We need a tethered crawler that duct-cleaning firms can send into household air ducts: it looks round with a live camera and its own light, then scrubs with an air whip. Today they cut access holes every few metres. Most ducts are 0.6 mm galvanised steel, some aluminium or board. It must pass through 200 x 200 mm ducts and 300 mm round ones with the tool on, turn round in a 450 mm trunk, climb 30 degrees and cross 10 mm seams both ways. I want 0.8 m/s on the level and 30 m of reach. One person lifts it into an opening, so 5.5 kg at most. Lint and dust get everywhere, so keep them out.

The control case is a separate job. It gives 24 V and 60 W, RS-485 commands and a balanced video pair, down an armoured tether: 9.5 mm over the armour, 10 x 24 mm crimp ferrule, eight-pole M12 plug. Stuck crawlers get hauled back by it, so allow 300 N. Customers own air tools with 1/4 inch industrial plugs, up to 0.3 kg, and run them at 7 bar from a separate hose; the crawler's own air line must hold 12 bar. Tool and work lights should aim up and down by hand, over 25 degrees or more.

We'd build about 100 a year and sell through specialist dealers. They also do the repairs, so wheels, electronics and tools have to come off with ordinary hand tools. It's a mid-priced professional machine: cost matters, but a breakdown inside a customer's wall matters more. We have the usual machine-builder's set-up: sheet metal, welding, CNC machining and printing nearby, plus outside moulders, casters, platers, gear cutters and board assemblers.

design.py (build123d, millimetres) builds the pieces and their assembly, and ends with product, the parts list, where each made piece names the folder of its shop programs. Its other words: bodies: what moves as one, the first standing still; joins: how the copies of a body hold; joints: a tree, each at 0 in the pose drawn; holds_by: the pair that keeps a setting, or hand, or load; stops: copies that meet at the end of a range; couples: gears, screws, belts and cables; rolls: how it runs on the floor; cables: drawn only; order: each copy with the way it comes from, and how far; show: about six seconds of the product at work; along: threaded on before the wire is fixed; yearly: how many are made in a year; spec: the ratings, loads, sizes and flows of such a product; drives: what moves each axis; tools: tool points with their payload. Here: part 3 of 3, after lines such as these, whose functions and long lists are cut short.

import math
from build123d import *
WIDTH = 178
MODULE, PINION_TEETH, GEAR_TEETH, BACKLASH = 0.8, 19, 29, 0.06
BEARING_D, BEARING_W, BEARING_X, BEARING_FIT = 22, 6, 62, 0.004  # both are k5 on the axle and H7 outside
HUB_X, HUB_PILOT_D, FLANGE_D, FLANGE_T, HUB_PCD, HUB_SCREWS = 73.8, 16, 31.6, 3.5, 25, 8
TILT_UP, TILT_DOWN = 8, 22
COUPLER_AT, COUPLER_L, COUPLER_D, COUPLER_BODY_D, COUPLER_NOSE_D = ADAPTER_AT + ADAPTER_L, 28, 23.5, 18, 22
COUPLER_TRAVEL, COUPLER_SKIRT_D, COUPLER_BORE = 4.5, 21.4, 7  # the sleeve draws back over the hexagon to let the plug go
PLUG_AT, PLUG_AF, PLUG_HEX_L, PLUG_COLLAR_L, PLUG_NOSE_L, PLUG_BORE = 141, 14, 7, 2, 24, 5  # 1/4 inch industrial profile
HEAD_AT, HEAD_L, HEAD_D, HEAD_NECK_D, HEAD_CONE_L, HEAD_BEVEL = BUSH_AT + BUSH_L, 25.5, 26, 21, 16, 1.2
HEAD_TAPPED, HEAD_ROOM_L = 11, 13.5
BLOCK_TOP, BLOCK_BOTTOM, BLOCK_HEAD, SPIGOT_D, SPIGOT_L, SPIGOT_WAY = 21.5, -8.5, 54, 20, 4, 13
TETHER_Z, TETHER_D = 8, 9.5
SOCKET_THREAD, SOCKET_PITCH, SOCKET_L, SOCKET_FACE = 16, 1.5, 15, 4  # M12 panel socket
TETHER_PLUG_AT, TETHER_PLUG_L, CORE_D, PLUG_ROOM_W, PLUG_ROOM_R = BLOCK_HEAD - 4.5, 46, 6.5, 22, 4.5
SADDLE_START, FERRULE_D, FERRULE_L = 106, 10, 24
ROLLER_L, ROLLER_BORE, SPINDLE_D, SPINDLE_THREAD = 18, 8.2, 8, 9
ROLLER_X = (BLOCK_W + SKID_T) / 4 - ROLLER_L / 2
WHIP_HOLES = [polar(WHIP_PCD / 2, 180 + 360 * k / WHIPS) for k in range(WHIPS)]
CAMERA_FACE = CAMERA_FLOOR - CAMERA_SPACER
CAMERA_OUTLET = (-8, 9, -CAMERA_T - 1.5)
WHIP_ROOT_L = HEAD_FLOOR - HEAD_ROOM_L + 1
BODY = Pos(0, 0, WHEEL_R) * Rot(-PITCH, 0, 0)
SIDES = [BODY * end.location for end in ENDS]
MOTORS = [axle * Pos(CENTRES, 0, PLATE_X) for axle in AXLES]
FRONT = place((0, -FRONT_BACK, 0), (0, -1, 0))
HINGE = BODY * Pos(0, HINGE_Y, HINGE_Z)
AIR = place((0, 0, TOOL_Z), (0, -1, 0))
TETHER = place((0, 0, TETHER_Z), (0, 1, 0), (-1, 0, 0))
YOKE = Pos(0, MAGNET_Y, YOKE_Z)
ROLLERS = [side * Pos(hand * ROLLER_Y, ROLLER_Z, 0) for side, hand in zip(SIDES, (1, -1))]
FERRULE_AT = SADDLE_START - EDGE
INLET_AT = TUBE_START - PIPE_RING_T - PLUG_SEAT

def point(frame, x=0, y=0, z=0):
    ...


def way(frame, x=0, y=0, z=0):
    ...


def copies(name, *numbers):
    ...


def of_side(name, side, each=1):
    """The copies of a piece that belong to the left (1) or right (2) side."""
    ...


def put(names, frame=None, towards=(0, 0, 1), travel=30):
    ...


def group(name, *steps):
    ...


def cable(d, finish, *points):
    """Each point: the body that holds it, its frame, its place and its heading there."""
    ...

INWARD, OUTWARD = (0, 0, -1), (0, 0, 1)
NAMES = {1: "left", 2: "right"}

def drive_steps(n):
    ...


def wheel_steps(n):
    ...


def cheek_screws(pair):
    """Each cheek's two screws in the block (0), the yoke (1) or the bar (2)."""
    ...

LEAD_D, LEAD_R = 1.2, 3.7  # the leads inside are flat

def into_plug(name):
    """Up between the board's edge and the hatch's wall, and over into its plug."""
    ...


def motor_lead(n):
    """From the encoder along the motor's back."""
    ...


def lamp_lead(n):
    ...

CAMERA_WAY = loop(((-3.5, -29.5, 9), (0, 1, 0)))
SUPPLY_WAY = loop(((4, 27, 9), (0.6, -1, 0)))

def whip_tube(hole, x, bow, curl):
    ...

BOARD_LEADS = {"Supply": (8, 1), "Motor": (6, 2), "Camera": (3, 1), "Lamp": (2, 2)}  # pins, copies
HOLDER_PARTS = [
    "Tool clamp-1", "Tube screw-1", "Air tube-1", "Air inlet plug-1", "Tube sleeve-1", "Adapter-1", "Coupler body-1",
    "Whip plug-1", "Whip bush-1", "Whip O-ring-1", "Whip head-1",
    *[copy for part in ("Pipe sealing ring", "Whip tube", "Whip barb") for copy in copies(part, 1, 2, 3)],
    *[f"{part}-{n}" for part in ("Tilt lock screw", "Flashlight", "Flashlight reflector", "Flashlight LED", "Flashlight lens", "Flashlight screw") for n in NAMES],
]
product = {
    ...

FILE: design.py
    "bodies": {
        "body": ["Barrel-1"],
        **{f"{side} wheel": [
            *[f"{part}-{n}" for part in ("Axle", "Axle gear", "Gear circlip", "Seal sleeve", "Wheel", "Tread", "Hub", "Hub dowel", "Wheel nut")],
            *of_side("Key", n, 2), f"Bearing inner ring-{n}", f"Support bearing inner ring-{n}", *of_side("Hub screw", n, HUB_SCREWS),
        ] for n, side in NAMES.items()},
        **{f"{side} pinion": [f"Motor shaft-{n}", f"Pinion-{n}", f"Pinion screw-{n}"] for n, side in NAMES.items()},
        "holder": HOLDER_PARTS,
        "coupler sleeve": ["Coupler sleeve-1"],
        "roller": ["Roller-1"],
        "second roller": ["Roller-2"],
    },
    # Screws on the wheels, pinions and hinge pin and the wheel nuts (4 N m) are set with threadlocker. The lower front and tail screws,
    # whose holes open into the barrel's room, are set with sealant. Both are left off this list
    "joins": [
        *[join for n in NAMES for join in (
            [f"Tread-{n}", f"Wheel-{n}", "glue"],
            [f"Shaft seal-{n}", f"End cover-{n}", "press"],  # its rubber skin is 0.2 over the size drawn
            [f"Plate dowel-{n}", "Barrel-1", "press"],
            [f"Lead bush-{n}", "Front plate-1", "press"],
            [f"Lamp pane-{n}", "Front plate-1", "glue"],  # neutral silicone sealant, which a knife cuts
            [f"Flashlight LED-{n}", f"Flashlight-{n}", "glue"],  # it comes fixed in the bought flashlight
            [f"Bearing inner ring-{n}", f"Axle-{n}", "press"],
            [f"Support bearing inner ring-{n}", f"Axle-{n}", "press"],
            [f"Hub dowel-{n}", f"Wheel-{n}", "press"],
            [f"Magnet-{n}", "Magnet yoke-1", "glue"],
            ["Magnet runner-1", f"Magnet-{n}", "glue"],
        )],
        *[join for n in (1, 2, 3) for join in ([f"Whip tube-{n}", "Whip head-1", "press"], [f"Whip barb-{n}", f"Whip tube-{n}", "press"])],
        ["Tail dowel-1", "Barrel-1", "press"],
        *[join for name, (_, count) in BOARD_LEADS.items() for n in range(1, count + 1) for join in (
            [f"{name} socket-{n}", "Control board-1", "solder"],
            [f"{name} plug-{n}", f"{name} socket-{n}", "press"],  # the plug's own friction lock, pulled by hand
        )],
        ["Camera glass-1", "Camera lens-1", "glue"],
        ["Camera lens-1", "Camera board-1", "glue"],  # it comes on the bought camera, in a thread for focusing
        ["Whip plug-1", "Coupler body-1", "snap"],  # four balls, which give way when the sleeve is drawn back
        ["Armour ferrule-1", "Tether strap-1", "clamp"],
    ],
    "joints": [
        *[{"name": f"{side} wheel", "type": "hinge", "on": "body", "moves": f"{side} wheel", "at": point(SIDES[n - 1], z=BEARING_X + BEARING_W / 2), "axis": [1, 0, 0]} for n, side in NAMES.items()],
        *[{"name": f"{side} pinion", "type": "hinge", "on": "body", "moves": f"{side} pinion", "at": point(MOTORS[n - 1]), "axis": [1, 0, 0]} for n, side in NAMES.items()],
        # Set by hand: the lock screws hold 5 N m on the pin, against 1.4 from holder, tool and whip
        {"name": "tilt", "type": "hinge", "on": "body", "moves": "holder", "at": point(HINGE), "axis": [-1, 0, 0], "range": [-TILT_DOWN, TILT_UP],
         "holds_by": ["Tilt lock screw-1", "Hinge pin-1"]},
        # Drawn back by hand to change the tool; the coupler's own spring returns it
        {"name": "coupler sleeve", "type": "slide", "on": "holder", "moves": "coupler sleeve", "at": point(AIR, z=COUPLER_AT), "axis": way(AIR, z=-1),
         "range": [0, COUPLER_TRAVEL], "holds_by": ["Coupler sleeve-1", "Coupler body-1"]},
        *[{"name": name, "type": "hinge", "on": "body", "moves": name, "at": point(at, z=ROLLER_X + ROLLER_L / 2), "axis": [1, 0, 0]} for name, at in zip(("roller", "second roller"), ROLLERS)],
    ],
    "stops": [
        *[{"joint": "tilt", "at": angle, "between": ["Tool clamp-1", "Holder base-1"]} for angle in (-TILT_DOWN, TILT_UP)],
        *[{"joint": "coupler sleeve", "at": at, "between": ["Coupler sleeve-1", other]} for at, other in ((0, "Coupler body-1"), (COUPLER_TRAVEL, "Adapter-1"))],
    ],
    # The gears run in grease
    "couples": [{"follows": f"{side} pinion", "drive": f"{side} wheel", "ratio": -GEAR_TEETH / PINION_TEETH, "between": [f"Pinion-{n}", f"Axle gear-{n}"]} for n, side in NAMES.items()],
    "drives": [{"joint": f"{side} wheel", "by": [f"Gearbox-{n}", f"Motor shaft-{n}"], "rated": 0.7, "peak": 1.2, "speed": 1200, "brake": False} for n, side in NAMES.items()],
    "tools": [{"on": "Coupler body-1", "at": point(AIR, z=COUPLER_AT + COUPLER_L), "payload_kg": 0.3}],  # an air brush; estimated
    "rolls": {"along": [0, -1, 0], "wheels": [["left wheel", "Tread-1"], ["right wheel", "Tread-2"], ["roller", "Roller-1"], ["second roller", "Roller-2"]]},
    # 24 V, 2.5 A: from the control case, whose main switch and fuse cut it, by two doubled 0.5 mm2 cores and 2 A pins of the tether to J1, the resettable
    #   fuse F1 and the shunt R14. The controller U5 reads the shunt through U8 and lowers the bridges' limit to keep the whole draw under 2.4 A.
    #   D1 clamps the rail below 42 V, which all that hangs on it bears (bridges 45 V, U3 65 V); above 27 V, U5 brakes by shorting the windings.
    # Left and right motor: 24 V, 1.1 A rated, limited to 1.9 A (1.2 N m at the wheel) by the H-bridges U1 and U2; a six-way lead each to J2 and J3.
    #   The bridges chop, so both motors get 1.9 A at a start, a stall or a seam, where they need under 14 V; at speed the 60 W set the torque.
    #   U5 ramps every start and stop over 1 s, also the stop 0.2 s after the commands cease, and takes the torque off when the gyro U9 feels the tail lift.
    # Encoders: 3.3 V, 10 mA each, in the motors' leads to the inputs of U5.
    # 12 V, 0.4 A: converter U3, behind the resettable fuse F2, for the camera on J4 and the converters U4 and U7.
    # 3.3 V, 80 mA: converter U4, for U5, U9, the encoders, the RS-485 transceiver U6 and the video driver U10.
    # Commands: RS-485 on a twisted pair of the tether to J1, where the suppressor D2 clamps both lines ahead of U6.
    # Video: from J4 through U10, balanced, on a twisted pair of its own to the case's differential receiver; it shares no return with the motors.
    # Lamps: 350 mA in series from the dimmed driver U7, by J5 and J6. The flashlights have their own cells.
    # Air comes by a hose of its own, with its valve at the compressor. Of the tether's 30 m only the end is drawn
    "cables": [
        motor_lead(1), motor_lead(2), lamp_lead(1), lamp_lead(2),
        cable(LEAD_D, "yellow plastic", ("body", FRONT * Pos(0, 0, CAMERA_FACE), CAMERA_OUTLET, (1, 0, 0)), *CAMERA_WAY, *into_plug("camera")),
        cable(LEAD_D, "grey plastic", ("body", TETHER, (0, 2.75, BLOCK_HEAD - SOCKET_L - 4), INWARD), *SUPPLY_WAY, *into_plug("tether")),
        cable(CORE_D, "black rubber", *[("body", TETHER, (0, 0, y), (0, 0, 1)) for y in (TETHER_PLUG_AT + TETHER_PLUG_L - 12, FERRULE_AT + FERRULE_L)]),
        cable(
            TETHER_D, "stainless steel",
            ("body", TETHER, (0, 0, FERRULE_AT + FERRULE_L), (0, 0, 1)),
            ("body", Pos(), (3, 175, 16), (0.15, 1, -0.35)),
            ("body", Pos(), (22, 235, TETHER_D / 2), (0.5, 1, 0)),
            ("body", Pos(), (95, 330, TETHER_D / 2), (0.9, 1, 0)),
        ),
        whip_tube(WHIP_HOLES[0], -5, 213, 18), whip_tube(WHIP_HOLES[1], 5, 206, 42), whip_tube(WHIP_HOLES[2], 0, 220, 28),
    ],
    "order": [
        put("Barrel-1"),
        # The leads of drives, front and tail are led out through the open hatch, and plugged there last
        *drive_steps(1),
        *drive_steps(2),
        put("Front gasket-1", FRONT),
        group(
            "front",
            put("Front plate-1"),
            put(copies("Lead bush", 1, 2), FRONT, INWARD, 10),
            *[put([f"LED star-{n}", f"LED-{n}"], FRONT) for n in NAMES],
            put(copies("Star screw", 1, 2, 3, 4), FRONT),
            put(copies("Lamp reflector", 1, 2), FRONT),
            put(copies("Lamp pane", 1, 2), FRONT),
            group("collar", put("Lens collar-1"), put("Lens O-ring-1", FRONT, INWARD, 10), put("Collar O-ring-1", FRONT, travel=10)),
            put("@collar", FRONT, INWARD, 20),
            put(copies("Camera spacer", 1, 2, 3, 4), FRONT, INWARD, 10),
            put(["Camera board-1", "Camera lens-1", "Camera glass-1"], FRONT, INWARD),
            put(copies("Camera screw", 1, 2, 3, 4), FRONT, INWARD, 15),
        ),
        put("@front", FRONT),
        put(copies("Front screw", 1, 2, 3, 4), FRONT),
        put("Tail dowel-1", TETHER, travel=10),
        group("tail", put("Tail block-1"), put("Tether socket-1", TETHER, travel=20), put("Tail O-ring-1", TETHER, INWARD, 10)),
        put("@tail", TETHER),
        put(copies("Tail screw", 1, 2, 3, 4), TETHER),
        group(
            "board",
            put("Control board-1"),
            put([f"{name} socket-{n}" for name, (_, count) in BOARD_LEADS.items() for n in range(1, count + 1)], BODY, travel=10),
        ),
        put("@board", BODY, travel=35),
        put(copies("Board screw", 1, 2, 3, 4), BODY, travel=35),
        put([f"{name} plug-{n}" for name, (_, count) in BOARD_LEADS.items() for n in range(1, count + 1)], BODY),
        put(["Left cheek-1", "Right cheek-1"], TETHER, travel=85),
        *cheek_screws(0),
        group("magnets", put("Magnet yoke-1"), put(copies("Magnet", 1, 2), YOKE, INWARD), put("Magnet runner-1", YOKE, INWARD)),
        put("@magnets", YOKE, INWARD, 35),
        *cheek_screws(1),
        put("Tail bar-1", TETHER, travel=50),
        *cheek_screws(2),
        group("rollers", put("Roller spindle-1"), put("Skid-1", SIDES[0]), *[put(f"Roller-{n}", SIDES[n - 1]) for n in NAMES]),
        put("@rollers", TETHER, travel=50),
        *[put(f"Spindle screw-{n}", SIDES[n - 1], travel=20) for n in NAMES],
        *wheel_steps(1),
        *wheel_steps(2),
        group(
            "holder",
            put("Tool clamp-1"),
            put("Air tube-1", AIR, INWARD, 110),
            put("Tube screw-1", BODY, travel=15),
            put("Tube sleeve-1", AIR, travel=75),
            put("Pipe sealing ring-1", AIR, INWARD, 10),
            put("Air inlet plug-1", AIR, INWARD),
            put("Pipe sealing ring-2", AIR, travel=10),
            put(["Adapter-1", "Coupler body-1", "Coupler sleeve-1", "Whip plug-1"], AIR),
            put("Holder base-1", BODY, INWARD, 20),
            put("Hinge pin-1", SIDES[0], travel=65),
            put([*copies("Pin screw", 1, 2), *copies("Tilt lock screw", 1, 2)], AIR, travel=10),
        ),
        put("Hatch O-ring-1", BODY, travel=15),
        put("@holder", BODY),
        put(copies("Base screw", 1, 2, 3, 4), BODY, travel=60),
        *[put([f"Flashlight{part}-{n}" for part in ("", " reflector", " LED", " lens")], AIR, travel=100) for n in NAMES],
        put(copies("Flashlight screw", 1, 2), BODY, travel=15),
        put("Pipe sealing ring-3", AIR, travel=15),
        group("bush", put("Whip bush-1"), put("Whip O-ring-1", AIR, travel=10)),
        put("@bush", AIR, travel=15),  # drawn up on its ring by the hexagon socket, before the head covers that
        group(
            "whip",
            put("Whip head-1"),
            put(copies("Whip tube", 1, 2, 3), AIR, travel=15),
            put(copies("Whip barb", 1, 2, 3), AIR, INWARD, 25),
        ),
        put("@whip", AIR),
        {"put": ["Tether plug-1"], "path": [[9 * v for v in way(TETHER, z=1)], [30 * v for v in way(BODY, z=1)]]},
        put("Armour ferrule-1", BODY),
        put("Tether strap-1", BODY),
        put(copies("Strap screw", 1, 2), BODY),
    ],
    "show": [
        {"light": True, "seconds": 0.5},
        {"move": {"roll": 250}, "seconds": 2},
        {"move": {"tilt": -TILT_DOWN + 4}, "seconds": 1},
        {"move": {"tilt": TILT_UP}, "seconds": 1},
        {"move": {"roll": 0, "tilt": 0}, "seconds": 2},
    ],
    "spec": {
        "grams": 5000,
        "size": [WIDTH, None, None],
        "volts": 24,
        "watts": 60,
        "loads": [
            {"on": "Armour ferrule-1", "newtons": 300, "way": way(TETHER, z=1)},  # hauled back by its tether
            {"in": "Air tube-1", "bar": 12},
            *[{"joint": f"{side} wheel", "newton_metres": 1.2} for side in NAMES.values()],
        ],
        "flows": [{"of": "air", "bar": 7, "in": point(AIR, z=INLET_AT - PLUG_NOSE_L + 1), "out": point(AIR, *WHIP_HOLES[0], HEAD_AT + HEAD_ROOM_L + WHIP_ROOT_L - 1), "bore": 1.2}],
    },
}
